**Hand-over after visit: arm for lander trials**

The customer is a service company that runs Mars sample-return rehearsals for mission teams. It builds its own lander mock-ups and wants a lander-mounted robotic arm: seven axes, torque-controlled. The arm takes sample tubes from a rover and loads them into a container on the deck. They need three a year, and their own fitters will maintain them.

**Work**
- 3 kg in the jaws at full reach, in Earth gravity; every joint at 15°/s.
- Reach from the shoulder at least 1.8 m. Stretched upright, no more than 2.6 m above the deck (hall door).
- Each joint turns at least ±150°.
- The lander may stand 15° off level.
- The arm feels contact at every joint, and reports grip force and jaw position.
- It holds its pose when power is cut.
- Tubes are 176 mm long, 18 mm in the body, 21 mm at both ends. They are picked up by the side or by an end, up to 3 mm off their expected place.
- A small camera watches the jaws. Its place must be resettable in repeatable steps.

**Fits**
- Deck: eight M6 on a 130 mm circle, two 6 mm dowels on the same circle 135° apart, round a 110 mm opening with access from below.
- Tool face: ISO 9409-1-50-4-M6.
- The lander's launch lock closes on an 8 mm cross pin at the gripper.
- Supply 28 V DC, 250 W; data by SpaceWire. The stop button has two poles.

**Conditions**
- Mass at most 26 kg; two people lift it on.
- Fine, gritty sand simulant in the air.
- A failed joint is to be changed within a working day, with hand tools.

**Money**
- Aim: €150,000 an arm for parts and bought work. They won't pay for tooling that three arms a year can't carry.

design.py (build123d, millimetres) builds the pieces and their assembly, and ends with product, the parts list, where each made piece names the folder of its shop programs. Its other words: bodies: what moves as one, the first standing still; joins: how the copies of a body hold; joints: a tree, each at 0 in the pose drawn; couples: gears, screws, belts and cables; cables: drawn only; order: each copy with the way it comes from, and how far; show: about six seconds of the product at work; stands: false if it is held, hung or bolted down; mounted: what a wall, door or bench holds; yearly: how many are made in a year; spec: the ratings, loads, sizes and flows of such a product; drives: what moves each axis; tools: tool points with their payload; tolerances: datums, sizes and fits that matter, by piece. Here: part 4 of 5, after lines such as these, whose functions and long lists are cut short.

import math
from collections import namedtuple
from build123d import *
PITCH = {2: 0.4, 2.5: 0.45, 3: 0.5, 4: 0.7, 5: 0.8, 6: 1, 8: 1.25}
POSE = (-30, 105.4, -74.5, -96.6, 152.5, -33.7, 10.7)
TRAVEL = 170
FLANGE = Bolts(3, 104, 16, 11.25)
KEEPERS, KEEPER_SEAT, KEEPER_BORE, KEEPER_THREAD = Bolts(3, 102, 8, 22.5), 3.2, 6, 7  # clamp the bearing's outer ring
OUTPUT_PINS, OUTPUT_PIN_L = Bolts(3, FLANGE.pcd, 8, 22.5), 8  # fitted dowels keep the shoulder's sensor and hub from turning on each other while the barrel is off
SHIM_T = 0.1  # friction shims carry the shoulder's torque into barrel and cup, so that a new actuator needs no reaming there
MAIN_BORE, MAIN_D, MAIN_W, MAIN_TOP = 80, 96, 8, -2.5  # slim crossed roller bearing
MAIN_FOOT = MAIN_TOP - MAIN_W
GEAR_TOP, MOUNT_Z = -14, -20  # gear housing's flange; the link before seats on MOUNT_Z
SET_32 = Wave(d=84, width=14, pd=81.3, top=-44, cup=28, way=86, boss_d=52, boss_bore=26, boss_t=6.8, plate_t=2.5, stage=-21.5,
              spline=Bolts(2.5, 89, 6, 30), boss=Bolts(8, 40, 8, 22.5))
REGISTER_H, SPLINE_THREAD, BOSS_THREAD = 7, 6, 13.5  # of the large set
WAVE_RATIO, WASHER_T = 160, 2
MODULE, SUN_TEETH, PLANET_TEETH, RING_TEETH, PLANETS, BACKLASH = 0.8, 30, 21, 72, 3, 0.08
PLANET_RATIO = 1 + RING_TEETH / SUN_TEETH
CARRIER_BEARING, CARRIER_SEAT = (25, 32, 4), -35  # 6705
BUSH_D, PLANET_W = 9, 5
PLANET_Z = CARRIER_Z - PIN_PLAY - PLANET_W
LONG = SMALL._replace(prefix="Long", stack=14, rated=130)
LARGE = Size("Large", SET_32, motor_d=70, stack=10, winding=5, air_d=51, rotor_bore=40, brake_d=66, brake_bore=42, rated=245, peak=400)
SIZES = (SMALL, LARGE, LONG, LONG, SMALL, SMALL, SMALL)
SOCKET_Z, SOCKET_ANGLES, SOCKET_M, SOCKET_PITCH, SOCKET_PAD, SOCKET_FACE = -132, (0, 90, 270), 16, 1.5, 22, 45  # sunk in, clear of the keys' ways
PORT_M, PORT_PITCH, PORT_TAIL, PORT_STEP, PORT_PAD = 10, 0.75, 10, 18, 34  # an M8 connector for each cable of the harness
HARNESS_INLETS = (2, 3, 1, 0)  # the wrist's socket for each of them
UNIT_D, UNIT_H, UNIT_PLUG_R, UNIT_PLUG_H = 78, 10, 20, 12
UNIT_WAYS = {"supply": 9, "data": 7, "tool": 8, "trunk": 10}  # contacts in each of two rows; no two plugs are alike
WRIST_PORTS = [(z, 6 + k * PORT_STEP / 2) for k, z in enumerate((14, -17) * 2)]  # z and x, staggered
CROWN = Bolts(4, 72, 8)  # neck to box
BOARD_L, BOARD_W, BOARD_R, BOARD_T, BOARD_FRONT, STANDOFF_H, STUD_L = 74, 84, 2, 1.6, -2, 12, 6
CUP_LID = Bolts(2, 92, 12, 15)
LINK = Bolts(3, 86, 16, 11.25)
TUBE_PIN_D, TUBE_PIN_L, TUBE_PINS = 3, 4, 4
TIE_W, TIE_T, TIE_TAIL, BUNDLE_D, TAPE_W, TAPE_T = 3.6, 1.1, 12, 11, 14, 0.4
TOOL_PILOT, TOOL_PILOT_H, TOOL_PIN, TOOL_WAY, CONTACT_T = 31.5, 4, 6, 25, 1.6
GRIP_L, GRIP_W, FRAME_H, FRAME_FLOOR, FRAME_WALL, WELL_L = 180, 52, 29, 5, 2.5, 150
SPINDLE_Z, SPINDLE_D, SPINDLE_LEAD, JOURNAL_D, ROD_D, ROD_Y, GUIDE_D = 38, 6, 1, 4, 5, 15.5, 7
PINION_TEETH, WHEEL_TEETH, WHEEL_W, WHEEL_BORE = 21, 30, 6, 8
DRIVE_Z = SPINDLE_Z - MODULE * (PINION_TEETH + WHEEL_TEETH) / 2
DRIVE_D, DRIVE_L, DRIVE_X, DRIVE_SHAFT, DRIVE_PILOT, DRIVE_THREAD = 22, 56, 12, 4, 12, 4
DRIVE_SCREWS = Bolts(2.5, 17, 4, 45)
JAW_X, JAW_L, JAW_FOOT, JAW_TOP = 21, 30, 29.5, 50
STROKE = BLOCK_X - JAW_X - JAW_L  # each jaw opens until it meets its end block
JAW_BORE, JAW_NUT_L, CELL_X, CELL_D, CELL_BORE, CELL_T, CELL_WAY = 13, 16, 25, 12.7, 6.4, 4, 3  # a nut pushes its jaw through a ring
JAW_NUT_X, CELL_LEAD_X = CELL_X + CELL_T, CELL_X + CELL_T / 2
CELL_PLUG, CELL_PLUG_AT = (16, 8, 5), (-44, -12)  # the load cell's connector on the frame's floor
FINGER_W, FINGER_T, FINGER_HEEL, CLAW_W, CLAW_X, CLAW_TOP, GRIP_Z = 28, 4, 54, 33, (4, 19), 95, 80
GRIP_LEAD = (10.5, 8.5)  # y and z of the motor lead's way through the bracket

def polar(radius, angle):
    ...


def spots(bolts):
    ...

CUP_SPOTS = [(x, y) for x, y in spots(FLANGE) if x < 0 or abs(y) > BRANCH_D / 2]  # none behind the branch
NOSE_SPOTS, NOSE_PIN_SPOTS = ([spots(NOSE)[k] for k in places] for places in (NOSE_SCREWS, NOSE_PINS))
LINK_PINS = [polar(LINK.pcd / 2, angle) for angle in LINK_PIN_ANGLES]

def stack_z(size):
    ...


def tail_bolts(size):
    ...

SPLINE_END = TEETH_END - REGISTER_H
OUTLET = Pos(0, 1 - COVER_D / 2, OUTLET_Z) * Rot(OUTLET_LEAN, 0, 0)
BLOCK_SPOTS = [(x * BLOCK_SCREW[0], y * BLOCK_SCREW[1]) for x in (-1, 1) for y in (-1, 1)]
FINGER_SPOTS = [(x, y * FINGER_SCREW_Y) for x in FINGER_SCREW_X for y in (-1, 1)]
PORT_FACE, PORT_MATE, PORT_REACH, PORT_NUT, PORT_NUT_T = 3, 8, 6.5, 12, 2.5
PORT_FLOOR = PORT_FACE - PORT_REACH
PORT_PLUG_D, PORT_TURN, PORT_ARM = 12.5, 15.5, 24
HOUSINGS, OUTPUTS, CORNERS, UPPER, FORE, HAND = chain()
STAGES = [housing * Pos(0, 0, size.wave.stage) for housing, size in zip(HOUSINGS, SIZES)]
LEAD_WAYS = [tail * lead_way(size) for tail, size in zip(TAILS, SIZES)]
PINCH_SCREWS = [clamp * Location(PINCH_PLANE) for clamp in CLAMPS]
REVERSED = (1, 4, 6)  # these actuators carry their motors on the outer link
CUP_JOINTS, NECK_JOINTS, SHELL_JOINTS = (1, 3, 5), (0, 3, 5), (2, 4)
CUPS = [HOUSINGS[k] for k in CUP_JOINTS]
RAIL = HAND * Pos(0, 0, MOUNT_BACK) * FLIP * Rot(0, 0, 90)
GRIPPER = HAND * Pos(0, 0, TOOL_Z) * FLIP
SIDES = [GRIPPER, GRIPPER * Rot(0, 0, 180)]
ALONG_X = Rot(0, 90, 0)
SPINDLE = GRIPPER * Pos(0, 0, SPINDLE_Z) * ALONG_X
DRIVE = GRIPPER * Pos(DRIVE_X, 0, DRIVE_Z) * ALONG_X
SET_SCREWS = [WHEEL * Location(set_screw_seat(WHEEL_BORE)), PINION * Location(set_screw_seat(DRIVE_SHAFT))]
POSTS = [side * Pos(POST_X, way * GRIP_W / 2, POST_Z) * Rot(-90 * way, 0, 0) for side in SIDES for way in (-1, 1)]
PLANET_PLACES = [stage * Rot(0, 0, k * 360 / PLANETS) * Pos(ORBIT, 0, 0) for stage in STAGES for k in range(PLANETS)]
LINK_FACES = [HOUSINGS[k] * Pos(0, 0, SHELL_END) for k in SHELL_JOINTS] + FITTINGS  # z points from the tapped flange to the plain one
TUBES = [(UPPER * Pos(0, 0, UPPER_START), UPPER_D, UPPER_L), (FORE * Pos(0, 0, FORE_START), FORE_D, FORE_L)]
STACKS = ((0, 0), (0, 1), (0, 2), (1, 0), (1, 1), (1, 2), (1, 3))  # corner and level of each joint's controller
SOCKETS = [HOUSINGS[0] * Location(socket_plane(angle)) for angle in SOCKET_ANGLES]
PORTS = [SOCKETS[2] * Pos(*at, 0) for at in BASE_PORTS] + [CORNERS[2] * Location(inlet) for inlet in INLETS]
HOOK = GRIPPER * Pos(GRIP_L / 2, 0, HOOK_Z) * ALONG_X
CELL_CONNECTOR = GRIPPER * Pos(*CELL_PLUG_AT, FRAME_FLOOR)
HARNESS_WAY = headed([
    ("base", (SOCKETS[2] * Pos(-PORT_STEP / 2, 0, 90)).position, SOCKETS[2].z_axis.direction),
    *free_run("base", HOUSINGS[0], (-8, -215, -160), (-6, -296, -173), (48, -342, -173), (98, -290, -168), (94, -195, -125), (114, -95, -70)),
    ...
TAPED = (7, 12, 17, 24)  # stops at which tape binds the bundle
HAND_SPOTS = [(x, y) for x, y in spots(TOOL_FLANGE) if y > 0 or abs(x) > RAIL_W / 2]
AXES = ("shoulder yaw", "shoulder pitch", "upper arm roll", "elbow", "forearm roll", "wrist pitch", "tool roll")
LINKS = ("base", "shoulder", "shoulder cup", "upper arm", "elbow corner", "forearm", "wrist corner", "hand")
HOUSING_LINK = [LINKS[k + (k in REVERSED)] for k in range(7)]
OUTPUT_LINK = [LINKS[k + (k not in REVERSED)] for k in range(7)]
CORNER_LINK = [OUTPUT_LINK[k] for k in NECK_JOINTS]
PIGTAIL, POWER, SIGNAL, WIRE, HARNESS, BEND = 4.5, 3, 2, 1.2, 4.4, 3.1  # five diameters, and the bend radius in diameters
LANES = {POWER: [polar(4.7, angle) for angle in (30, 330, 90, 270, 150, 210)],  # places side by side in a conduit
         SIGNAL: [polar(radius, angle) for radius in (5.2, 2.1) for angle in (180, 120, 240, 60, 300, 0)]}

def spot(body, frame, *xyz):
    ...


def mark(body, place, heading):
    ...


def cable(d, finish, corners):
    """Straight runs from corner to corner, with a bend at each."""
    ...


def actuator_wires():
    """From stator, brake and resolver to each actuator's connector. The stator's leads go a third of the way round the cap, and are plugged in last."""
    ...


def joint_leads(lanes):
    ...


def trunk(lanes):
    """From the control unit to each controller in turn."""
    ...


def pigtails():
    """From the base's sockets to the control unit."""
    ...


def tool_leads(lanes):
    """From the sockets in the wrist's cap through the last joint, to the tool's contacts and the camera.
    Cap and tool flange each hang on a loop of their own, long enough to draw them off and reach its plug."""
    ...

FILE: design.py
def gripper_leads():
    """From the gripper's contacts to its motor and, by a plug and a loop that follows the jaw, to the load cell."""
    (y, z), floor, back, half = GRIP_LEAD, 1 - TOOL_PILOT_H + CONTACT_T, DRIVE_X + DRIVE_L - 4, CELL_PLUG[0] / 2
    yield cable(POWER, "white plastic", [spot("hand", GRIPPER, *xyz) for xyz in (
        (-2.5, y, floor), (-2.5, y, z), (34, y, z), (46, 21, DRIVE_Z), (back, 21, DRIVE_Z), (back, DRIVE_D / 2 - 1, DRIVE_Z))])
    level = CELL_PLUG[2] / 2
    yield cable(SIGNAL, "white plastic", [*(spot("hand", GRIPPER, -7, -4, height) for height in (floor, FRAME_FLOOR + level)),
                                          *(spot("hand", CELL_CONNECTOR, half + run, 0, level) for run in (6, 0))])
    yield cable(SIGNAL, "white plastic", [*(spot("hand", CELL_CONNECTOR, -half - run, side, level) for run, side in ((0, 0), (16, 0), (16, 26))),
                                          *(spot("lower jaw", GRIPPER, -CELL_LEAD_X, 0, height) for height in (18, SPINDLE_Z - CELL_D / 2))])


def harness():
    """Three white cables to the gripper and a black one to the camera, tied along the outside; each ends in its own plug."""
    for strand, inlet in enumerate(HARNESS_INLETS):
        start, end, last = PORTS[strand], PORTS[4 + inlet] * Pos(0, 0, PORT_TURN) * ALONG_X, HARNESS_WAY[0][2]
        side = (start.position - (SOCKETS[2] * Pos(-PORT_STEP / 2, 0, 0)).position).normalized()
        through = [mark(*spot("base", start, 0, 0, PORT_TURN + PORT_ARM), last)]
        for stop, (body, place, heading) in enumerate(HARNESS_WAY):
            side, last = side - (last + heading) * side.dot(heading) / (1 + last.dot(heading)), heading  # the bundle doesn't twist
            taped = (-TAPE_W / 2, TAPE_W / 2) if stop in TAPED else (0,)  # it lies straight under a tape
            through += [mark(body, place + side * (BUNDLE_D - HARNESS) / 2 + heading * along, heading) for along in taped]
        reach = WRIST_PORTS[0][0] - WRIST_PORTS[inlet][0]
        through += [mark(*spot("wrist corner", end, 0, 0, PORT_ARM + rise), -end.z_axis.direction) for rise in sorted({reach, 0}, reverse=True)]
        yield {"d": HARNESS, "finish": "black rubber" if strand == 3 else "white plastic", "through": through}


def cables():
    lanes = [{d: iter(places) for d, places in LANES.items()} for _ in AXES]
    return [*pigtails(), *trunk(lanes), *actuator_wires(), *joint_leads(lanes), *tool_leads(lanes), *gripper_leads(), *harness()]


# ---- The product

BOX_NAMES, NECKS = ("Shoulder", "Elbow"), ("Shoulder neck-1", "Elbow neck-1", "Elbow neck-2")
BARREL_COPIES = ("Ribbed barrel-1", "Ribbed barrel-2", "Ribbed barrel-3")
UNIT_PLUG_COPIES = [f"Control unit {use} plug-1" for use in UNIT_WAYS]
CODINGS = {3: ("three-pole", "A", 3), 4: ("four-pole", "A", 3), 5: ("five-pole", "B", 3), 6: ("six-pole", "A", 1.5)}  # name, IEC 61076-2-104 coding, and amperes
LINK_PAIRS = (("Branch cup-1", "Ribbed shell-1"), ("Forearm root fitting-1", "Ribbed shell-2"), ("Ribbed cone-1", "Upper tube fitting-1"),
              ("Branch cup-2", "Upper tube fitting-2"), ("Branch cup-3", "Wrist fitting-1"))  # the tapped flange and the plain one
THRUST_RINGS = ("Nut spacer-1", "Grip force sensor-1")
MOUNT_COUNTS = [len(CUP_SPOTS) if k in CUP_JOINTS else FLANGE.count for k in range(6)] + [len(HAND_SPOTS)]
BY_MOTOR = ("Motor housing", "Motor stator", "Motor rotor", "Motor shaft", "Cable conduit")
BY_GEAR = ("Gear housing", "Output hub", "Torque sensor", "Strain gauges", "Window seal", "Flexspline", "Boss washer", "Flexspline screw", "Circular spline",
           "Wave generator", "Carrier plate", "Spline screw", "End shield", "Brake body", "Brake disc", "Resolver cap")


def graded(name, size):
    """What a drive of this size has in the place of the small one's piece."""
    if size == LARGE and name == "Gear housing":
        return "Large circular spline"
    return f"{size.prefix} {name.lower()}" if size == LARGE or size == LONG and name in BY_MOTOR else name


def copies(name, k=0, count=1):
    """The k-th set of so many copies; of a piece that comes in sizes, those of the k-th joint."""
    if name in BY_MOTOR + BY_GEAR:
        names = [graded(name, size) for size in SIZES]
        name, k = names[k], names[:k].count(names[k])
    return [f"{name}-{k * count + i + 1}" for i in range(count)]


def each(k, *names):
    return [copies(name, k)[0] for name in names]


def mount_screws(k):
    return [f"Mount screw-{sum(MOUNT_COUNTS[:k]) + i + 1}" for i in range(MOUNT_COUNTS[k])]


def harness_sockets(end):
    """At the base (0) or at the wrist (1)."""
    return each(end, *(f"{name.capitalize()} harness socket" for name, *_ in CODINGS.values()))


def harness_plugs(shape):
    return [f"{shape} {name} harness plug-1" for name, *_ in CODINGS.values()]


def cup_lid(c):
    """The lid of a cup, and its screws."""
    name, k = ("Round lid", c - 1) if c else ("Deep lid", 0)
    return copies(name, k) + copies(f"{name} screw", k, CUP_LID.count)


def point(frame, *xyz):
    return [round(v, 4) for v in (frame * Pos(*xyz)).position]


def way(frame, *xyz):
    return [round(v, 6) for v in ((frame * Pos(*xyz)).position - frame.position).normalized()]


def made(folder, material, finish, **more):
    return {"folder": folder, "material": material, "finish": finish, **more}


def bought(name, material, finish, grams, **more):
    return {"bought": name, "material": material, "finish": finish, "grams": grams, **more}


def thread(male, d, pitch, start, end):
    return {"male": male, "d": d, "pitch": pitch, "from": list(start), "to": list(end)}


AL6061, AL7075, AL5052, GEAR_STEEL = "aluminium 6061-T6", "aluminium 7075-T6", "aluminium 5052-H32", "case-hardening steel 16MnCr5"
BRIGHT, MATT, RED = "polished aluminium", "aluminium", "#8f1f17 anodised"
WAVE_SET = "strain wave reducer, high-torque cup component set 25, 160 to 1, 140 N m lasting at low speed, peak 229 N m, hollow wave generator"
LARGE_SET = "strain wave reducer, high-torque cup component set 32, 160 to 1, 281 N m lasting at low speed, peak 484 N m, catalogue flexspline and wave generator, circular spline in one piece with its tube and flange, to order"
MAIN_BEARING = "crossed roller bearing 80 x 96 x 8, slim, static 17.3 kN"
MOTOR = "frameless brushless servo kit 50 x 8, bore 26, 0.25 N m, with Hall sensors, thermistor, side terminal and leads"
LONG_MOTOR = "frameless brushless servo kit 50 x 14, bore 26, 0.42 N m, with Hall sensors, thermistor, side terminal and leads"
LARGE_MOTOR = "frameless brushless servo kit 70 x 10, bore 40, 0.75 N m, wound for 5 A, with Hall sensors, thermistor, side terminal and leads"
BRAKE = "spring-applied brake 0.6 N m, 28 V, 6 W, bore 19, 46 x 13, flange notched"
LARGE_BRAKE = "spring-applied brake 1.5 N m, 28 V, 9 W, bore 19, hollow magnet 42, 66 x 13, flange notched"
RESOLVER = "frameless resolver size 15, 37 x 8, bore 15, single speed"
LEAD_SET = "lead screw set Tr6 x 1, right and left hand, with two round bronze nuts, each with a key slot"
SAMPLE_DUMMY = "dummy Mars sample tube, 18 x 176"
GEAR_MOTOR = "planetary gear motor 22 mm, 24 V, 300 rpm, 0.2 N m, encoder, long shaft"
GAUGE_SET = "strain gauge set, eight foil gauges of 350 ohm in two full bridges, with solder tag and keyed plug"
SOCKET_THREAD = [thread(True, SOCKET_M, SOCKET_PITCH, (0, 0, 0), (0, 0, -9))]
PORT_THREAD = [thread(True, PORT_MATE, 1, (0, 0, PORT_FACE), (0, 0, PORT_FLOOR))]
PORT_SOCKET_THREADS = [thread(True, PORT_M, PORT_PITCH, (0, 0, 0), (0, 0, -PORT_TAIL)), thread(False, PORT_MATE, 1, (0, 0, PORT_FACE), (0, 0, PORT_FLOOR - 0.5))]
SPLINE_THREADS = [*(thread(False, FLANGE.m, PITCH[FLANGE.m], (*at, MOUNT_Z + SHIM_T), (*at, GEAR_TOP)) for at in spots(FLANGE)),
                  *(thread(False, SET_32.spline.m, PITCH[SET_32.spline.m], (*at, SPLINE_END), (*at, SPLINE_END + SPLINE_THREAD)) for at in spots(SET_32.spline))]
TOOL_CONTACTS = "blind-mate tool connector, 25 across, 12 spring contacts of 2 A"
# Screws and ring nuts are set with thread-locking compound; those of the actuators and links are of class 12.9
SCREWS = {"Hatch screw": "ISO10642 M3x8", "Keeper screw": "ISO4762 M3x8", "Flexspline screw": "ISO4762 M6x14", "Spline screw": "ISO4762 M4x20",
          "Large flexspline screw": "ISO4762 M8x20", "Large spline screw": "ISO4762 M2.5x8", "Brake screw": "ISO4762 M2.5x12", "Output screw": "ISO4762 M3x12",
          "Mount screw": "ISO4762 M3x10", "Neck screw": "ISO4762 M4x14", "Wrist cap screw": "ISO7380 M2.5x8", "Barrel screw": "ISO4762 M6x14",
          "Rear lid screw": "ISO4762 M3x8", "Hood screw": "ISO7380 M2.5x6", "Board screw": "ISO4762 M3x6", "Round lid screw": "ISO10642 M2x6",
          "Link screw": "ISO4762 M3x10", "Rail screw": "ISO4762 M3x14", "Camera screw": "ISO4762 M3x12", "Index screw": "ISO4762 M2.5x8",
          "Tool screw": "ISO4762 M6x12", "End block screw": "ISO4762 M4x35", "End bar screw": "ISO4762 M3x12", "Bracket screw": "ISO4762 M3x30",
          "Gripper motor screw": "ISO7380 M2.5x10", "Post screw": "ISO4762 M4x14", "Finger screw": "ISO4762 M3x10", "Gear set screw": "ISO4026 M3x4",
          "Housing dowel": "ISO2338 2.5x10", "Output dowel": "ISO2338 2.5x10", "Neck dowel": "ISO2338 4x12", "Deep lid screw": "ISO10642 M2x12",
          "Conduit clamp screw": "ISO4762 M2x10",
          "Nut key screw": "ISO4026 M3x6", "Rod set screw": "ISO4026 M3x8", "Tube pin": "ISO2338 3x4", "Tool dowel": "ISO2338 6x10", "Stow hook pin": "ISO2338 8x50"}

PIECES = {
    "Base": made("base", AL6061, BRIGHT),
    "Base hatch": made("base_hatch", AL6061, BRIGHT),
    "Control unit": made("control_unit", "FR4", "green"),
    "Joint controller": made("joint_controller", "FR4", "green"),
    "Bearing ring": made("bearing_ring", AL7075, BRIGHT),
    "Felt seal": made("felt_seal", "felt", "black felt"),
    "Output hub": made("output_hub", AL7075, BRIGHT),
    "Ring nut": made("ring_nut", "alloy steel 42CrMo4", "steel"),
    "Gear housing": made("gear_housing", AL7075, BRIGHT),
    "Torque sensor": made("torque_sensor", AL7075, BRIGHT),
    "Boss washer": made("boss_washer", "stainless steel 304", "stainless steel"),
    "Carrier plate": made("carrier_plate", AL7075, MATT),
    "Planet carrier": made("planet_carrier", AL7075, MATT),
    "Planet pin": made("planet_pin", "alloy steel 42CrMo4", "steel"),
    "Planet gear": made("planet_gear", GEAR_STEEL, "steel"),
    "Sun gear": made("sun_gear", GEAR_STEEL, "steel"),
    "Ring gear": made("ring_gear", "alloy steel 42CrMo4", "steel"),
    "Motor housing": made("motor_housing", AL7075, MATT),
    "Motor shaft": made("motor_shaft", "stainless steel 303", "stainless steel"),
    "End shield": made("end_shield", AL7075, MATT),
    "Resolver cap": made("resolver_cap", AL7075, MATT),
    "Cable conduit": made("cable_conduit", "stainless steel 304", "stainless steel"),
    "Long motor housing": made("long_motor_housing", AL7075, MATT),
    "Long motor shaft": made("long_motor_shaft", "stainless steel 303", "stainless steel"),
    "Long cable conduit": made("long_cable_conduit", "stainless steel 304", "stainless steel"),
    "Large window seal": made("large_window_seal", "rubber NBR", "black rubber"),
    "Large torque sensor": made("large_torque_sensor", AL7075, BRIGHT),
    "Large boss washer": made("large_boss_washer", "stainless steel 304", "stainless steel"),
    "Large carrier plate": made("large_carrier_plate", AL7075, MATT),
    "Large motor housing": made("large_motor_housing", AL7075, MATT),
    "Large motor shaft": made("large_motor_shaft", "stainless steel 303", "stainless steel"),
    "Large end shield": made("large_end_shield", AL7075, MATT),
    "Large resolver cap": made("large_resolver_cap", AL7075, MATT),
    "Large cable conduit": made("large_cable_conduit", "stainless steel 304", "stainless steel"),
    "Shoulder neck": made("shoulder_neck", AL7075, MATT),
    "Shoulder tray": made("shoulder_tray", AL7075, MATT),
    "Shoulder hood": made("shoulder_hood", AL5052, MATT),
    "Shoulder lid": made("shoulder_lid", AL6061, MATT),
    "Elbow neck": made("elbow_neck", AL7075, MATT),
    "Elbow tray": made("elbow_tray", AL7075, MATT),
    "Elbow hood": made("elbow_hood", AL5052, MATT),
    "Elbow lid": made("elbow_lid", AL6061, MATT),
    "Wrist angle": made("wrist_angle", AL7075, MATT),
    "Wrist cap": made("wrist_cap", AL6061, MATT),
    "Ribbed barrel": made("ribbed_barrel", AL7075, MATT),
    "Branch cup": made("branch_cup", AL7075, BRIGHT),
    "Round lid": made("round_lid", AL6061, BRIGHT),
    "Ribbed shell": made("ribbed_shell", AL7075, BRIGHT),
    "Ribbed cone": made("ribbed_cone", AL7075, BRIGHT),
    "Upper tube fitting": made("upper_tube_fitting", AL7075, BRIGHT),
    "Forearm root fitting": made("forearm_root_fitting", AL7075, BRIGHT),
    "Wrist fitting": made("wrist_fitting", AL7075, BRIGHT),
    "Upper arm tube": made("upper_arm_tube", AL6061, BRIGHT),
    "Forearm tube": made("forearm_tube", AL6061, BRIGHT),
    "Tool flange": made("tool_flange", AL7075, BRIGHT),
    "Camera rail": made("camera_rail", AL7075, RED),
    "Camera case": made("camera_case", AL6061, RED),
    "Camera clamp": made("camera_clamp", AL6061, RED),
    "Gripper frame": made("gripper_frame", AL6061, "#737a86 anodised"),
    "End block": made("end_block", AL6061, MATT),
    "End bar": made("end_bar", AL6061, BRIGHT),
    "Stow hook": made("stow_hook", AL7075, BRIGHT),
    "Motor bracket": made("motor_bracket", AL6061, MATT),
    "Spindle gear": made("spindle_gear", "brass C360", "brass"),
    "Gripper pinion": made("gripper_pinion", "stainless steel 303", "stainless steel"),
    "Jaw carriage": made("jaw_carriage", AL6061, MATT),
    "Stowage post": made("stowage_post", AL6061, BRIGHT),
    "Gripper finger": made("gripper_finger", "PA12", "#d0247f plastic"),
    "Deep lid": made("deep_lid", AL6061, BRIGHT),
    "Window seal": made("window_seal", "rubber NBR", "black rubber"),
    "Key hole seal": made("key_hole_seal", "rubber NBR", "black rubber"),
    "Shaft seal": made("shaft_seal", "felt", "black felt"),
    "Large output hub": made("large_output_hub", AL7075, BRIGHT),
    "Conduit clamp": made("conduit_clamp", AL7075, MATT),
    "Conduit bush": made("conduit_bush", "PA6", "white plastic"),
    "Cable guide": made("cable_guide", "PA6", "white plastic"),

    "Crossed roller bearing outer ring": bought(MAIN_BEARING, "bearing steel", "ground steel", 68),
    "Crossed roller bearing inner ring": bought(MAIN_BEARING, "bearing steel", "ground steel", 60),
    "Carrier bearing outer ring": bought("ball bearing 6705, 25 x 32 x 4", "bearing steel", "ground steel", 3.8),
    "Carrier bearing inner ring": bought("ball bearing 6705, 25 x 32 x 4", "bearing steel", "ground steel", 3.4),
    "Motor bearing outer ring": bought("ball bearing 6704-2RS, 20 x 27 x 4, sealed", "bearing steel", "ground steel", 3.1),
    "Motor bearing inner ring": bought("ball bearing 6704-2RS, 20 x 27 x 4, sealed", "bearing steel", "ground steel", 2.8),
    "Conduit bearing outer ring": bought("ball bearing 6702-2RS, 15 x 21 x 4, sealed", "bearing steel", "ground steel", 1.8),
    "Conduit bearing inner ring": bought("ball bearing 6702-2RS, 15 x 21 x 4, sealed", "bearing steel", "ground steel", 1.6),
    "Circular spline": bought(WAVE_SET, "cast iron", "grey steel", 170),
    "Flexspline": bought(WAVE_SET, "alloy steel", "bright steel", 75),
    "Wave generator": bought(WAVE_SET, "bearing steel", "bright steel", 135),
    "Large circular spline": bought(LARGE_SET, "alloy steel", "bright steel", 645, threads=SPLINE_THREADS),
    "Large flexspline": bought(LARGE_SET, "alloy steel", "bright steel", 131),
    "Large wave generator": bought(LARGE_SET, "bearing steel", "bright steel", 267),
    "Motor stator": bought(MOTOR, "laminated silicon steel, copper", "copper", 85),
    "Motor rotor": bought(MOTOR, "steel ring with neodymium magnets", "nickel", 32.5),
    "Long motor stator": bought(LONG_MOTOR, "laminated silicon steel, copper", "copper", 114),
    "Long motor rotor": bought(LONG_MOTOR, "steel ring with neodymium magnets", "nickel", 48.8),
    "Large motor stator": bought(LARGE_MOTOR, "laminated silicon steel, copper", "copper", 195),
    "Large motor rotor": bought(LARGE_MOTOR, "steel ring with neodymium magnets", "nickel", 71.6),
    "Large brake body": bought(LARGE_BRAKE, "mild steel S235", "zinc steel", 185),
    "Large brake disc": bought(LARGE_BRAKE, "steel hub, disc with linings", "black linings", 24),
    "Brake body": bought(BRAKE, "mild steel S235", "zinc steel", 115),
    "Brake disc": bought(BRAKE, "steel hub, disc with linings", "black linings", 10),
    "Resolver stator": bought(RESOLVER, "laminated steel, copper", "copper", 30),
    "Resolver rotor": bought(RESOLVER, "laminated steel, copper", "steel", 15),
    "Strain gauges": bought(GAUGE_SET, "polyimide", "orange plastic", 0.1),
    "Large strain gauges": bought(GAUGE_SET + ", on a wider circle", "polyimide", "orange plastic", 0.1),
    "Retaining ring": bought("single-turn retaining ring for a bore of 32, groove 33 x 0.8, 1.8 kN", "spring steel", "bright steel", 0.8, flexible=True),
    "Parallel key": bought("round-ended parallel key DIN6885 A 2 x 2 x 8", "steel C45", "steel", 0.24),
    "Circlip": bought("shaft circlip DIN 471 20 x 1.2, groove 19 x 1.3", "spring steel", "blackened spring steel", 1.3, flexible=True),
    "Wave spring": bought("wave spring washer for bearing 6704, 26.4 x 24 x 0.25, free height 2.8, 25 N at 1.2", "spring steel", "bright steel", 0.2, flexible=True),
    "Planet bush": bought("sintered bronze bush 5 x 9 x 5", "sintered bronze SINT-A50, oil-soaked", "bronze", 1.45),
    "Link dowel": bought("hardened dowel pin 3 m6 x 10, steel, ISO 8734", "hardened steel, 60 HRC", "ground steel", 0.55),
    "Shoulder dowel": bought("hardened dowel pin 3 m6 x 8, steel, ISO 8734", "hardened steel, 60 HRC", "ground steel", 0.44),
    "Friction shim": bought("diamond-coated steel friction shim 94 x 109.5 x 0.1, with sixteen holes of 3.4 and one of 2.6, cut to order", "steel", "nickel", 1.8),
    "Barrel dowel": bought("hardened dowel pin 6 m6 x 16, steel, ISO 8734", "hardened steel, 60 HRC", "ground steel", 3.5),
    "Hood gasket": bought("self-adhesive closed-cell foam tape 1.5 x 1", "foam", "black foam", 0.03),
    "Shoulder vent": bought("sintered filter plug 8 x 6, pores of 5 microns", "sintered stainless steel", "grey steel", 1.5),
    "Elbow vent": bought("sintered filter plug 5 x 6, pores of 5 microns", "sintered stainless steel", "grey steel", 0.6),
    "Harness tape": bought("cloth adhesive tape, 14 wide", "fabric", "grey fabric", 0.3),
    "Cable clip": bought("self-adhesive cable clip for 3 mm, 10 x 10", "pa66", "black nylon", 0.3),
    "Actuator connector": bought("hybrid socket with keyed, latching plug, 3 crimp contacts of 10 A and 14 of 1 A", "PPS", "black plastic", 2.5),
    "Tool lead connector": bought("inline socket with keyed, latching plug, 18 crimp contacts of 2 A", "PPS", "black plastic", 2),
    "Load cell connector": bought("inline socket with keyed, latching plug, 5 crimp contacts of 1 A", "PPS", "black plastic", 1),
    "Stator lead sleeve": bought("silicone grommet sleeve 6 x 7 x 7", "silicone", "grey silicone", 0.08),
    "Lead sleeve": bought("silicone grommet sleeve 3 x 4 x 8", "silicone", "grey silicone", 0.04),
    "Board standoff": bought("male-female hexagon standoff M3 x 12 + 6, aluminium", "aluminium", MATT, 0.9,
                             threads=[thread(True, 3, 0.5, (0, 0, 0), (0, 0, -STUD_L)), thread(False, 3, 0.5, (0, 0, STANDOFF_H), (0, 0, STANDOFF_H - 7))]),
    "Control unit spacer": bought("hexagon standoff M3 x 10, aluminium", "aluminium", MATT, 0.5, threads=[thread(False, 3, 0.5, (0, 0, 0), (0, 0, UNIT_H))]),
    "Bus plug": bought("angled board socket with keyed plug, 2 x 10 ways, 2 mm pitch, 3 A a contact", "PPS", "black plastic", 3.5),
    **{f"Control unit {use} plug": bought(f"upright board socket with keyed plug, 2 x {ways} ways, 2 mm pitch, 3 A a contact", "PPS", "black plastic", round(0.35 * ways, 1))
       for use, ways in UNIT_WAYS.items()},
    "Motor plug": bought("angled board socket with keyed plug, 2 x 6 ways, 2 mm pitch, 3 A a contact", "PPS", "black plastic", 2.2),
    "Sensor plug": bought("angled board socket with keyed plug, 2 x 9 ways, 2 mm pitch", "PPS", "black plastic", 3.2),
    "Supply socket": bought("circular connector M12 L, 5 pins, panel, front mount M16 x 1.5, 63 V, 16 A", "nickel-plated brass", "nickel", 18, threads=SOCKET_THREAD),
    "Data socket": bought("circular connector M12, 12 pins, panel, front mount M16 x 1.5, 30 V, 1.5 A a contact", "nickel-plated brass", "nickel", 18, threads=SOCKET_THREAD),
    **{f"{name.capitalize()} harness socket": bought(f"short sealed M8 panel socket, {coding}-coded, with {poles} contacts for {amps} A, thread M10 x 0.75 x 10",
                                                    "nickel-plated brass", "nickel", 6.3, threads=PORT_SOCKET_THREADS) for poles, (name, coding, amps) in CODINGS.items()},
    "Harness socket nut": bought("panel lock nut M10 x 0.75, 12 across flats", "nickel-plated brass", "nickel", 1,
                                 threads=[thread(False, PORT_M, PORT_PITCH, (0, 0, 0), (0, 0, PORT_NUT_T))]),
    **{f"{shape} {name} harness plug": bought(f"sealed M8 screw plug, {coding}-coded, with {poles} pins for {amps} A, {shape.lower()}, for cables up to 5",
                                              "pa66", "black plastic", 6, threads=PORT_THREAD)
       for shape in ("Straight", "Angled") for poles, (name, coding, amps) in CODINGS.items()},
    "Tool contact block": bought(TOOL_CONTACTS + ", pad side", "PPS", "black plastic", 3.5),
    "Gripper contact block": bought(TOOL_CONTACTS + ", pin side", "PPS", "black plastic", 2),
    "Upper arm cable tie": bought("cable tie 3.6 x 300, nylon, 180 N", "pa66", "black nylon", 1.4, flexible=True),
    "Forearm cable tie": bought("cable tie 3.6 x 300, nylon, 180 N", "pa66", "black nylon", 1.2, flexible=True),
    "Camera": bought("board camera 24 x 24 with S-mount lens and latching plug, USB, 5 V 1 W", "plastic, glass", "black plastic", 18),
    "Guide rod": bought("hardened and ground shaft 5 h6 x 180", "hardened shaft steel", "ground steel", 27),
    "Guide bush": bought("polymer plain bush 5 x 7 x 25", "PTFE", "grey plastic", 0.8),
    "Rod wiper": bought("felt ring 4.6 x 7 x 2", "felt", "black felt", 0.01),
    "Screw wiper": bought("felt ring 5.6 x 10 x 2", "felt", "black felt", 0.03),
    "Spindle bush": bought("flanged sintered bronze bush 4 x 8 x 7", "sintered bronze SINT-A50, oil-soaked", "bronze", 2.3),
    "Lead screw": bought(LEAD_SET, "stainless steel", "stainless steel", 31),
    "Lead screw nut": bought(LEAD_SET, "bronze", "bronze", 14.5),
    "Nut spacer": bought("spacer ring 6.4 x 12.7 x 4", "aluminium", MATT, 1),
    "Gripper motor": bought(GEAR_MOTOR, "steel", "nickel", 88,
                            threads=[thread(False, DRIVE_SCREWS.m, PITCH[DRIVE_SCREWS.m], (*at, 0), (*at, DRIVE_THREAD)) for at in spots(DRIVE_SCREWS)]),
    "Gripper motor shaft": bought(GEAR_MOTOR, "steel", "steel", 2.7),
    "Grip force sensor": bought("ring load cell 6.4 x 12.7 x 4, force sensor for 500 N, full bridge of 1.5 mV/V", "stainless steel", "stainless steel", 2.6),
    "Sample tube": bought(SAMPLE_DUMMY, "aluminium", "white paint", 27, prop=True),
    "Sample tube head": bought(SAMPLE_DUMMY, "aluminium", "gold", 70, prop=True),
    "Sample tube cap": bought(SAMPLE_DUMMY, "aluminium", "gold", 10, prop=True),
    **{name: {"bought": size} for name, size in SCREWS.items()},
}

def bodies():
    found = {link: [] for link in LINKS}
    for k, (axis, size) in enumerate(zip(AXES, SIZES)):
        found[HOUSING_LINK[k]] += [
            *each(k, "Bearing ring", "Crossed roller bearing outer ring", *["Gear housing"] * (size != LARGE), "Circular spline", "Carrier plate", "Carrier bearing outer ring",
                  "Retaining ring", "Ring gear", "Motor housing", "Motor stator", "Wave spring", "End shield", "Brake body", "Resolver cap", "Resolver stator",
                  "Conduit bearing outer ring", "Housing dowel", "Actuator connector", "Stator lead sleeve", "Cable guide"),
            *copies("Motor bearing outer ring", k, 2), *copies("Keeper screw", k, KEEPERS.count), *copies("Spline screw", k, size.wave.spline.count),
            *copies("Brake screw", k, tail_bolts(size).count), *mount_screws(k)]
        found[OUTPUT_LINK[k]] += [
            *each(k, "Crossed roller bearing inner ring", "Output hub", "Felt seal", "Ring nut", "Torque sensor", "Strain gauges", "Window seal", "Flexspline", "Boss washer",
                  "Resolver rotor", "Cable conduit", "Conduit bearing inner ring", "Conduit clamp", "Conduit clamp screw", "Conduit bush", "Output dowel"),
            *copies("Flexspline screw", k, size.wave.boss.count), *copies("Output screw", k, FLANGE.count)]
        found[CORNER_LINK[STACKS[k][0]]] += [*each(k, "Joint controller", "Motor plug", "Sensor plug"), *copies("Bus plug", k, 2), *copies("Board standoff", k, 4)]
        found[f"{axis} carrier"] = [*each(k, "Planet carrier", "Wave generator", "Parallel key", "Circlip", "Carrier bearing inner ring"), *copies("Planet pin", k, PLANETS)]
        found[f"{axis} rotor"] = [*each(k, "Motor shaft", "Motor rotor", "Sun gear", "Shaft seal", "Brake disc"), *copies("Motor bearing inner ring", k, 2)]
        for p in range(PLANETS):
            found[f"{axis} planet {p + 1}"] = each(k * PLANETS + p, "Planet gear", "Planet bush")
    for c, (name, link) in enumerate(zip(BOX_NAMES, CORNER_LINK)):
        found[link] += [*each(0, f"{name} tray", f"{name} hood", f"{name} lid"), *copies("Hood gasket", c, 2), *copies("Rear lid screw", c, 2), *copies("Hood screw", c, 4),
                        *copies("Board screw", c, 4), *copies(f"{name} vent", 0, 2)]
    found["wrist corner"] += [*each(0, "Wrist angle", "Wrist cap"), *copies("Wrist cap screw", 0, 2), *harness_sockets(1), *copies("Harness socket nut", 0, 4),
                              *harness_plugs("Angled"), "Tool lead connector-1"]
    found["shoulder"] += ["Friction shim-2", *copies("Shoulder dowel", 0, OUTPUT_PINS.count)]
    for c in range(3):
        found[CORNER_LINK[c]] += [NECKS[c], BARREL_COPIES[c], *each(c, "Neck dowel"), *copies("Barrel dowel", c, 2), *copies("Neck screw", c, CROWN.count),
                                  *copies("Barrel screw", c, len(NOSE_SPOTS))]
        found[HOUSING_LINK[CUP_JOINTS[c]]] += [*each(c, "Branch cup"), *cup_lid(c)]
    for tape, stop in zip(copies("Harness tape", 0, len(TAPED)), TAPED):
        found[HARNESS_WAY[stop][0]].append(tape)
    for k, link in enumerate(("shoulder cup", "forearm", "upper arm", "upper arm", "forearm")):
        found[link] += copies("Link screw", k, LINK.count) + copies("Link dowel", k, len(LINK_PINS))
    found["base"] += ["Base-1"]
    found["shoulder cup"] += ["Ribbed shell-1", "Key hole seal-1", "Friction shim-1"]
    found["upper arm"] += ["Ribbed cone-1", "Upper arm tube-1", *copies("Upper tube fitting", 0, 2), *copies("Tube pin", 0, 8), *copies("Upper arm cable tie", 0, 2)]
    found["forearm"] += ["Ribbed shell-2", "Key hole seal-2", "Forearm root fitting-1", "Forearm tube-1", "Wrist fitting-1", *copies("Tube pin", 1, 8), *copies("Forearm cable tie", 0, 2)]
    found["hand"] += [*each(0, "Tool flange", "Tool dowel", "Tool contact block", "Camera rail", "Cable clip", "Camera case", "Camera", "Camera clamp", "Index screw",
                            "Gripper frame", "Gripper contact block", "Motor bracket", "Gripper motor", "Stow hook", "Stow hook pin", "Load cell connector"),
                      "Tool lead connector-2", *copies("Rail screw", 0, 3),
                      *(copy for name in ("Camera screw", "End block", "End bar", "Guide rod", "Spindle bush", "Bracket screw", "Lead sleeve") for copy in copies(name, 0, 2)),
                      *(copy for name in ("Tool screw", "End block screw", "End bar screw", "Rod set screw", "Gripper motor screw") for copy in copies(name, 0, 4))]
    found["spindle"] = ["Lead screw-1", "Spindle gear-1", "Gear set screw-1"]
    found["gripper rotor"] = ["Gripper motor shaft-1", "Gripper pinion-1", "Gear set screw-2"]
    for k, jaw in enumerate(("upper jaw", "lower jaw")):
        found[jaw] = [*each(k, "Jaw carriage", "Lead screw nut", "Nut key screw", "Gripper finger"), THRUST_RINGS[k], *copies("Finger screw", k, len(FINGER_SPOTS)),
                      *copies("Rod wiper", k, 4),
                      *(copy for name in ("Guide bush", "Screw wiper", "Stowage post", "Post screw") for copy in copies(name, k, 2))]
    found["sample"] = ["Sample tube-1", "Sample tube head-1", "Sample tube cap-1"]
    return found


def joins():
    found = []
    for k in range(7):
        found += [[*each(k, a, b), how] for a, b, how in (
            ("Strain gauges", "Torque sensor", "glue"), ("Window seal", "Torque sensor", "glue"), ("Resolver rotor", "Cable conduit", "glue"),
            ("Resolver stator", "Resolver cap", "glue"), ("Motor stator", "Motor housing", "glue"), ("Motor rotor", "Motor shaft", "glue"),
            ("Sun gear", "Motor shaft", "press"), ("Ring gear", "Motor housing", "press"), ("Carrier bearing outer ring", "Carrier plate", "press"),
            ("Circlip", "Planet carrier", "snap"), ("Retaining ring", "Carrier plate", "snap"), ("Felt seal", "Output hub", "glue"),
            ("Housing dowel", "Gear housing", "press"), ("Output dowel", "Output hub", "press"),
            ("Shaft seal", "Motor shaft", "glue"), ("Conduit bearing outer ring", "Resolver cap", "press"), ("Actuator connector", "Resolver cap", "glue"),
            ("Stator lead sleeve", "Resolver cap", "glue"), ("Cable guide", "Resolver cap", "glue"), ("Conduit bush", "Cable conduit", "glue"),
            ("Conduit clamp", "Torque sensor", "clamp"), ("Torque sensor", "Cable conduit", "clamp"),
            ("Motor plug", "Joint controller", "solder"), ("Sensor plug", "Joint controller", "solder"))]
        found += [[copy, f"Joint controller-{k + 1}", "solder"] for copy in copies("Bus plug", k, 2)]
        found += [[copy, *each(k, "Motor shaft"), "press"] for copy in copies("Motor bearing inner ring", k, 2)]
        found += [[copy, f"Planet carrier-{k + 1}", "press"] for copy in copies("Planet pin", k, PLANETS)]
    found += [[*each(k, "Planet bush", "Planet gear"), "press"] for k in range(7 * PLANETS)]
    found += [[pin, "Large output hub-1", "press"] for pin in copies("Shoulder dowel", 0, OUTPUT_PINS.count)]
    found += [[pin, tapped, "press"] for k, (tapped, _) in enumerate(LINK_PAIRS) for pin in copies("Link dowel", k, len(LINK_PINS))]
    for c, neck_copy in enumerate(NECKS):
        found += [[*each(c, "Neck dowel"), neck_copy, "press"], *([pin, BARREL_COPIES[c], "press"] for pin in copies("Barrel dowel", c, 2))]
    found += [[copy, f"{name} tray-1", "glue"] for c, name in enumerate(BOX_NAMES) for copy in copies("Hood gasket", c, 2) + copies(f"{name} vent", 0, 2)]
    found += [[copy, "Control unit-1", "solder"] for copy in UNIT_PLUG_COPIES]
    for k, (tube, end) in enumerate((("Upper arm tube-1", "Upper tube fitting-1"), ("Upper arm tube-1", "Upper tube fitting-2"),
                                     ("Forearm tube-1", "Forearm root fitting-1"), ("Forearm tube-1", "Wrist fitting-1"))):
        found += [[tube, end, "glue"], *([pin, end, "press"] for pin in copies("Tube pin", k, TUBE_PINS))]
    for k in range(2):
        found += [[f"Upper arm cable tie-{k + 1}", "Upper arm tube-1", "tie"], [f"Forearm cable tie-{k + 1}", "Forearm tube-1", "tie"],
                  [*each(k, "Spindle bush", "End block"), "press"], [*each(k, "Key hole seal", "Ribbed shell"), "glue"],
                  *([bush, f"Jaw carriage-{k + 1}", "press"] for bush in copies("Guide bush", k, 2)),
                  *([wiper, f"Jaw carriage-{k + 1}", "glue"] for wiper in copies("Rod wiper", k, 4)),
                  [f"Screw wiper-{2 * k + 1}", f"Jaw carriage-{k + 1}", "glue"], [f"Screw wiper-{2 * k + 2}", f"Lead screw nut-{k + 1}", "glue"]]
    return found + [["Tool dowel-1", "Tool flange-1", "press"], ["Camera-1", "Camera case-1", "glue"], ["Cable clip-1", "Camera rail-1", "glue"],
                    ["Lead sleeve-1", "Tool flange-1", "glue"], ["Lead sleeve-2", "Motor bracket-1", "glue"],
                    ["Tool contact block-1", "Tool flange-1", "glue"], ["Gripper contact block-1", "Gripper frame-1", "glue"],
                    ["Tool lead connector-1", "Wrist angle-1", "glue"], ["Tool lead connector-2", *each(6, "Resolver cap"), "glue"],
                    ["Load cell connector-1", "Gripper frame-1", "glue"], ["Stow hook-1", "Gripper frame-1", "press"], ["Stow hook pin-1", "Stow hook-1", "press"]]


def joint(name, kind, on, moves, frame, z=0, **more):
    return {"name": name, "type": kind, "on": on, "moves": moves, "at": point(frame, 0, 0, z), "axis": way(frame, 0, 0, 1), **more}


def joints():
    found = []
    for k, axis in enumerate(AXES):
        zero = POSE[k] if k else 0
        found.append(joint(axis, "hinge", LINKS[k], LINKS[k + 1], HOUSINGS[k], MAIN_FOOT + MAIN_W / 2, range=[round(end - zero, 1) for end in (-TRAVEL, TRAVEL)]))
    for k, axis in enumerate(AXES):
        carrier = f"{axis} carrier"
        found += [joint(carrier, "hinge", HOUSING_LINK[k], carrier, STAGES[k], CARRIER_SEAT + 2),
                  joint(f"{axis} rotor", "hinge", HOUSING_LINK[k], f"{axis} rotor", STAGES[k], stack_z(SIZES[k]))]
        found += [joint(f"{axis} planet {p + 1}", "hinge", carrier, f"{axis} planet {p + 1}", PLANET_PLACES[k * PLANETS + p], PLANET_Z + PLANET_W / 2) for p in range(PLANETS)]
    # The jaws' range ends on the tube; without one they would close 4 mm further
    found += [joint(jaw, "slide", "hand", jaw, side * Pos(0, 0, SPINDLE_Z) * ALONG_X, JAW_X + JAW_L / 2, range=[0, STROKE]) for jaw, side in zip(("upper jaw", "lower jaw"), SIDES)]
    return found + [joint("spindle", "hinge", "hand", "spindle", SPINDLE), joint("gripper rotor", "hinge", "hand", "gripper rotor", DRIVE),
                    joint("sample", "slide", "hand", "sample", GRIPPER, GRIP_Z, range=[0, 30], loose=True, after={"upper jaw": STROKE})]


def couples():
    found = []
    for k, axis in enumerate(AXES):
        carrier = f"{axis} carrier"
        found.append({"follows": carrier, "drive": axis, "ratio": WAVE_RATIO if k in REVERSED else -WAVE_RATIO, "between": each(k, "Wave generator", "Flexspline"), "unit": True})
        found += [{"follows": f"{axis} planet {p + 1}", "drive": carrier, "ratio": -RING_TEETH / PLANET_TEETH, "between": [gear, f"Ring gear-{k + 1}"], "planet": True}
                  for p, gear in enumerate(copies("Planet gear", k, PLANETS))]
        found.append({"follows": f"{axis} rotor", "drive": carrier, "ratio": PLANET_RATIO, "between": [f"Sun gear-{k + 1}", f"Planet gear-{k * PLANETS + 1}"], "planet": True})
    return found + [
        {"follows": "spindle", "drive": "upper jaw", "ratio": -360 / SPINDLE_LEAD, "between": ["Lead screw-1", "Lead screw nut-1"], "unit": True},
        {"follows": "lower jaw", "drive": "spindle", "ratio": -SPINDLE_LEAD / 360, "between": ["Lead screw nut-2", "Lead screw-1"], "unit": True},
        {"follows": "gripper rotor", "drive": "spindle", "ratio": -WHEEL_TEETH / PINION_TEETH, "between": ["Gripper pinion-1", "Spindle gear-1"]}]


UP, DOWN, AHEAD, BEHIND = (0, 0, 1), (0, 0, -1), (1, 0, 0), (-1, 0, 0)


def put(what, frame=None, side=UP, travel=30):
    step = {"put": [what] if isinstance(what, str) else what}
    return step | ({"from": way(frame, *side), "travel": travel} if frame is not None else {})


def sideways(screws, frame, points, lift):
    """Screws under an overhang come in from the side, and then along their axis."""
    return [{"put": [screw], "path": [[lift * v for v in way(frame, *UP)], [30 * v for v in way(frame, x, y, 0)]]} for screw, (x, y) in zip(screws, points)]


def link_steps(k):
    """The dowels are driven in from the side that has no ribs, before the screws are tightened."""
    side = DOWN if k < len(SHELL_JOINTS) else UP
    return [put(copies("Link dowel", k, len(LINK_PINS)), LINK_FACES[k], side, 15), *sideways(copies("Link screw", k, LINK.count), LINK_FACES[k], spots(LINK), 11)]


def mount_steps(k):
    if k in (0, *SHELL_JOINTS):
        return sideways(mount_screws(k), HOUSINGS[k], spots(FLANGE), -21)
    return [put(mount_screws(k), HOUSINGS[k], DOWN, 25)]


def group(name, *steps):
    return {"group": name, "steps": list(steps)}


def actuator_steps(k):
    at, axis, size = HOUSINGS[k], AXES[k], SIZES[k]

    def add(side, *names, travel=30):
        return put(each(k, *names), at, side, travel)

    def motor_bearing(i, side):
        return put(each(2 * k + i, "Motor bearing inner ring", "Motor bearing outer ring"), at, side, 35)

    planets = []
    for p in range(k * PLANETS, (k + 1) * PLANETS):
        planets += [group(f"planet {p + 1}", put(f"Planet gear-{p + 1}"), put(f"Planet bush-{p + 1}", at, UP, 10), put(f"Planet pin-{p + 1}", at, DOWN, 15)),
                    put(f"@planet {p + 1}", at, DOWN, 15)]
    return [
        group(f"{axis} actuator",
              put(each(k, "Bearing ring")), add(DOWN, "Crossed roller bearing outer ring", "Crossed roller bearing inner ring"),
              group(f"{axis} hub", put(each(k, "Output hub")), add(DOWN, "Felt seal")), put(f"@{axis} hub", at, UP),
              add(DOWN, "Ring nut"), add(DOWN, "Gear housing"), put(copies("Keeper screw", k, KEEPERS.count), at, DOWN, 60),
              add(DOWN, "Housing dowel", travel=55), add(UP, "Output dowel"),
              group(f"{axis} sensor", put(each(k, "Torque sensor")), add(UP, "Strain gauges"), add(DOWN, "Window seal")), put(f"@{axis} sensor", at, UP, 40),
              add(DOWN, "Flexspline", travel=55), add(DOWN, "Boss washer", travel=50), put(copies("Flexspline screw", k, size.wave.boss.count), at, DOWN, 65),
              put(copies("Shoulder dowel", 0, OUTPUT_PINS.count), at, UP, 50) if size == LARGE else add(DOWN, "Circular spline"),
              group(f"{axis} first stage", put(each(k, "Carrier plate")), add(UP, "Carrier bearing outer ring", "Carrier bearing inner ring"), add(UP, "Retaining ring"),
                    add(DOWN, "Planet carrier"), *planets, {"put": each(k, "Parallel key"), "path": [[3 * v for v in way(at, *AHEAD)], [20 * v for v in way(at, *UP)]]},
                    add(UP, "Wave generator"), add(UP, "Circlip")),
              put(f"@{axis} first stage", at, DOWN),
              group(f"{axis} motor", put(each(k, "Motor housing")), add(UP, "Ring gear"), add(DOWN, "Motor stator", travel=35),
                    group(f"{axis} shaft", put(each(k, "Motor shaft")), add(DOWN, "Motor rotor", travel=35), motor_bearing(1, DOWN), motor_bearing(0, UP)),
                    put(f"@{axis} shaft", at, DOWN, 50), add(UP, "Sun gear"), add(UP, "Shaft seal"), add(DOWN, "Wave spring"), add(DOWN, "End shield"),
                    add(DOWN, "Brake body", "Brake disc"),
                    group(f"{axis} resolver", put(each(k, "Resolver cap")), add(DOWN, "Conduit bearing outer ring", "Conduit bearing inner ring"),
                          add(UP, "Cable conduit"), add(DOWN, "Resolver stator", "Resolver rotor"), add(DOWN, "Cable guide"), add(DOWN, "Actuator connector")),
                    put(f"@{axis} resolver", at, DOWN, 130), put(copies("Brake screw", k, tail_bolts(size).count), at, DOWN, 40),
                    put(each(k, "Stator lead sleeve"), LEAD_WAYS[k], AHEAD, 25)),
              put(f"@{axis} motor", at, DOWN, 95), put(copies("Spline screw", k, size.wave.spline.count), at, DOWN, 90),
              add(UP, "Conduit clamp"), put(each(k, "Conduit clamp screw"), PINCH_SCREWS[k], UP, 65), add(UP, "Conduit bush"))]


def mounted_steps(k):
    """An actuator goes into the piece that carries it."""
    return [*actuator_steps(k), put(f"@{AXES[k]} actuator", HOUSINGS[k], UP, 100), *mount_steps(k)]


def output_steps(k, piece):
    return [put(piece, OUTPUTS[k]), put(copies("Output screw", k, FLANGE.count), OUTPUTS[k], UP, 20)]


def corner_steps(c, body):
    """Neck, body, and the front joint on its barrel."""
    at, front = CORNERS[c], REVERSED[c]
    return [*output_steps(NECK_JOINTS[c], NECKS[c]), put(each(c, "Neck dowel"), at), put(body, at), put(copies("Neck screw", c, CROWN.count), at, UP, 90),
            group(f"front joint {c + 1}", *actuator_steps(front), put(f"@{AXES[front]} actuator"),
                  *[put("Friction shim-2", OUTPUTS[front])] * (SIZES[front] == LARGE), *output_steps(front, BARREL_COPIES[c]),
                  put(copies("Barrel dowel", c, 2), at, BEHIND)),
            put(f"@front joint {c + 1}", at, AHEAD), put(copies("Barrel screw", c, len(NOSE_SPOTS)), at, BEHIND, 20)]


def box_steps(c):
    """A corner with its controllers and covers."""
    at, name = CORNERS[c], BOX_NAMES[c]
    steps = [*corner_steps(c, f"{name} tray-1"), put(copies(f"{name} vent", 0, 2), at, BEHIND, 15)]
    for k in (k for k in range(7) if STACKS[k][0] == c):
        steps += [put(copies("Board standoff", k, 4), at, UP, 40),
                  group(f"controller {k + 1}", put(f"Joint controller-{k + 1}"), put([*copies("Bus plug", k, 2), *each(k, "Motor plug", "Sensor plug")], at)),
                  put(f"@controller {k + 1}", at, UP, 70)]
    return steps + [put(copies("Board screw", c, 4), at, UP, 50), put(f"{name} lid-1", at, BEHIND), put(copies("Rear lid screw", c, 2), at, BEHIND),
                    put(copies("Hood gasket", c, 2), at), put(f"{name} hood-1", at, UP, 60), put(copies("Hood screw", c, 4), at)]


def wrist_steps():
    at = CORNERS[2]
    return [*corner_steps(2, "Wrist angle-1"), put("Tool lead connector-1", at, BEHIND, 90), put("Tool lead connector-2", HAND, DOWN),
            group("cap", put("Wrist cap-1"), put(harness_sockets(1), PORTS[4]), put(copies("Harness socket nut", 0, 4), PORTS[4], DOWN, 15)),
            put("@cap", at, UP, 85), put(copies("Wrist cap screw", 0, 2), at),
            group("flange", put("Tool flange-1"), put("Lead sleeve-1", HAND * OUTLET, UP, 15), put("Tool contact block-1", HAND, DOWN)),
            put("@flange", HAND, DOWN, 90), *mount_steps(6)]


def tube_steps(k, name, tube, ends):
    at, d, length = TUBES[k]
    pins = [put(pin, at, (*polar(1, i * 360 / TUBE_PINS), 0), 10) for i, pin in enumerate(copies("Tube pin", k, 2 * TUBE_PINS))]
    return group(name, put(tube), put(ends[0], at, DOWN), put(ends[1], at, UP), *pins)


def gripper_steps():
    at = GRIPPER
    jaws, ends = [], []
    for k, side in enumerate(SIDES):
        posts = [put(f"{name}-{2 * k + i + 1}", POSTS[2 * k + i]) for i in range(2) for name in ("Stowage post", "Post screw")]
        jaws += [group(f"jaw {k + 1}", put(f"Jaw carriage-{k + 1}"), put(copies("Guide bush", k, 2), side, BEHIND, 35), put(THRUST_RINGS[k], side, AHEAD),
                       put(each(k, "Lead screw nut"), side, AHEAD), put(each(k, "Nut key screw"), at),
                       put([*copies("Rod wiper", 2 * k, 2), f"Screw wiper-{2 * k + 1}"], side, BEHIND),
                       put([*copies("Rod wiper", 2 * k + 1, 2), f"Screw wiper-{2 * k + 2}"], side, AHEAD), *posts),
                 put(f"@jaw {k + 1}", side, AHEAD, 55),
                 group(f"end {k + 1}", put(f"End block-{k + 1}"), put(f"Spindle bush-{k + 1}", side, BEHIND)), put(f"@end {k + 1}", side, AHEAD)]
        ends += [put(f"End bar-{k + 1}", side, AHEAD), put(copies("End bar screw", k, 2), side, AHEAD), put(copies("Rod set screw", k, 2), at)]
    return [put("Tool dowel-1", at), group("frame", put("Gripper frame-1"), put("Gripper contact block-1", at, DOWN), put("Load cell connector-1", at)),
            put("@frame", at), put(copies("Tool screw", 0, 4), at, UP, 45), put("Stow hook-1", at, AHEAD),
            put("Stow hook pin-1", HOOK, (0, 1, 0)),
            group("gripper drive", put("Motor bracket-1"), put("Lead sleeve-2", at, BEHIND),
                  put(["Gripper motor-1", "Gripper motor shaft-1"], at, AHEAD), put(copies("Gripper motor screw", 0, DRIVE_SCREWS.count), at, BEHIND),
                  put("Gripper pinion-1", at, BEHIND), put("Gear set screw-2", SET_SCREWS[1])),
            put("@gripper drive", at), put(copies("Bracket screw", 0, 2), at, UP, 40),
            group("jaws", put("Lead screw-1"), put("Spindle gear-1", at, AHEAD, 80), put("Gear set screw-1", SET_SCREWS[0]),
                  *jaws, put(copies("Guide rod", 0, 2), at, AHEAD, 190), *ends),
            put("@jaws", at), *sideways(copies("End block screw", 0, 4), at, BLOCK_SPOTS, -36),
            put("Gripper finger-1", at), put(["Sample tube-1", "Sample tube head-1", "Sample tube cap-1"], at, BEHIND, 100),
            put("Gripper finger-2", at, BEHIND, 100), put(copies("Finger screw", 0, 2 * len(FINGER_SPOTS)), at, UP, 50)]


def order():
    base = HOUSINGS[0]
    steps = [put("Base-1"), put("Supply socket-1", SOCKETS[0]), put("Data socket-1", SOCKETS[1]), put(harness_sockets(0), SOCKETS[2]), *mounted_steps(0),
             group("hatch", put("Base hatch-1"), put(copies("Control unit spacer", 0, 4), base), put(copies("Hatch screw", 1, 4), base, DOWN),
                   put("Control unit-1", base), put(UNIT_PLUG_COPIES, base), put(copies("Board screw", 2, 4), base)),
             put("@hatch", base, DOWN), put(copies("Hatch screw", 0, 4), base, DOWN),
             *box_steps(0), put("Friction shim-1", CUPS[0], DOWN, 90), put("Branch cup-1", CUPS[0], DOWN, 90), *mount_steps(1),
             put("Ribbed shell-1", HOUSINGS[2]), *link_steps(0), put("Key hole seal-1", HOUSINGS[2]), *mounted_steps(2), *output_steps(2, "Ribbed cone-1"),
             tube_steps(0, "upper tube", "Upper arm tube-1", copies("Upper tube fitting", 0, 2)), put("@upper tube", UPPER), *link_steps(2),
             put("Branch cup-2", UPPER), *link_steps(3), *mounted_steps(3), *box_steps(1),
             group("forearm", tube_steps(1, "forearm tube", "Forearm tube-1", ["Forearm root fitting-1", "Wrist fitting-1"]), put("@forearm tube"),
                   put("Ribbed shell-2", FORE, DOWN), *link_steps(1), put("Key hole seal-2", HOUSINGS[4])),
             put("@forearm", FORE, UP, 90), *mount_steps(4),
             put("Branch cup-3", FORE), *link_steps(4), *mounted_steps(5), *wrist_steps(),
             group("camera", put("Camera case-1"), put("Camera-1", RAIL, DOWN), put("Camera rail-1", RAIL, DOWN), put("Camera clamp-1", RAIL, DOWN),
                   put(copies("Camera screw", 0, 2), RAIL, DOWN), put("Index screw-1", RAIL), put("Cable clip-1", RAIL, DOWN)),
             put("@camera", RAIL, AHEAD), put(copies("Rail screw", 0, 3), RAIL, UP, 25), *gripper_steps()]
    for c, at in enumerate(CUPS):
        steps += [put(cup_lid(c)[0], at, DOWN), put(cup_lid(c)[1:], at, DOWN)]
    steps += [put(harness_plugs("Straight"), PORTS[0]), put(harness_plugs("Angled"), PORTS[4])]
    ties = [*copies("Upper arm cable tie", 0, 2), *copies("Forearm cable tie", 0, 2)]
    return steps + [{"put": [tie], "in_place": "tied"} for tie in ties] + [{"put": [tape], "in_place": "wound"} for tape in copies("Harness tape", 0, len(TAPED))]


def held_to(size, *places, position=None):
    """Round faces, each by its diameter and height, that are held to this fit, and to this position on the piece's axis."""
    return [{"at": [d / 2, 0, z], "size": size, **({"position": position} if position else {})} for d, z in places]
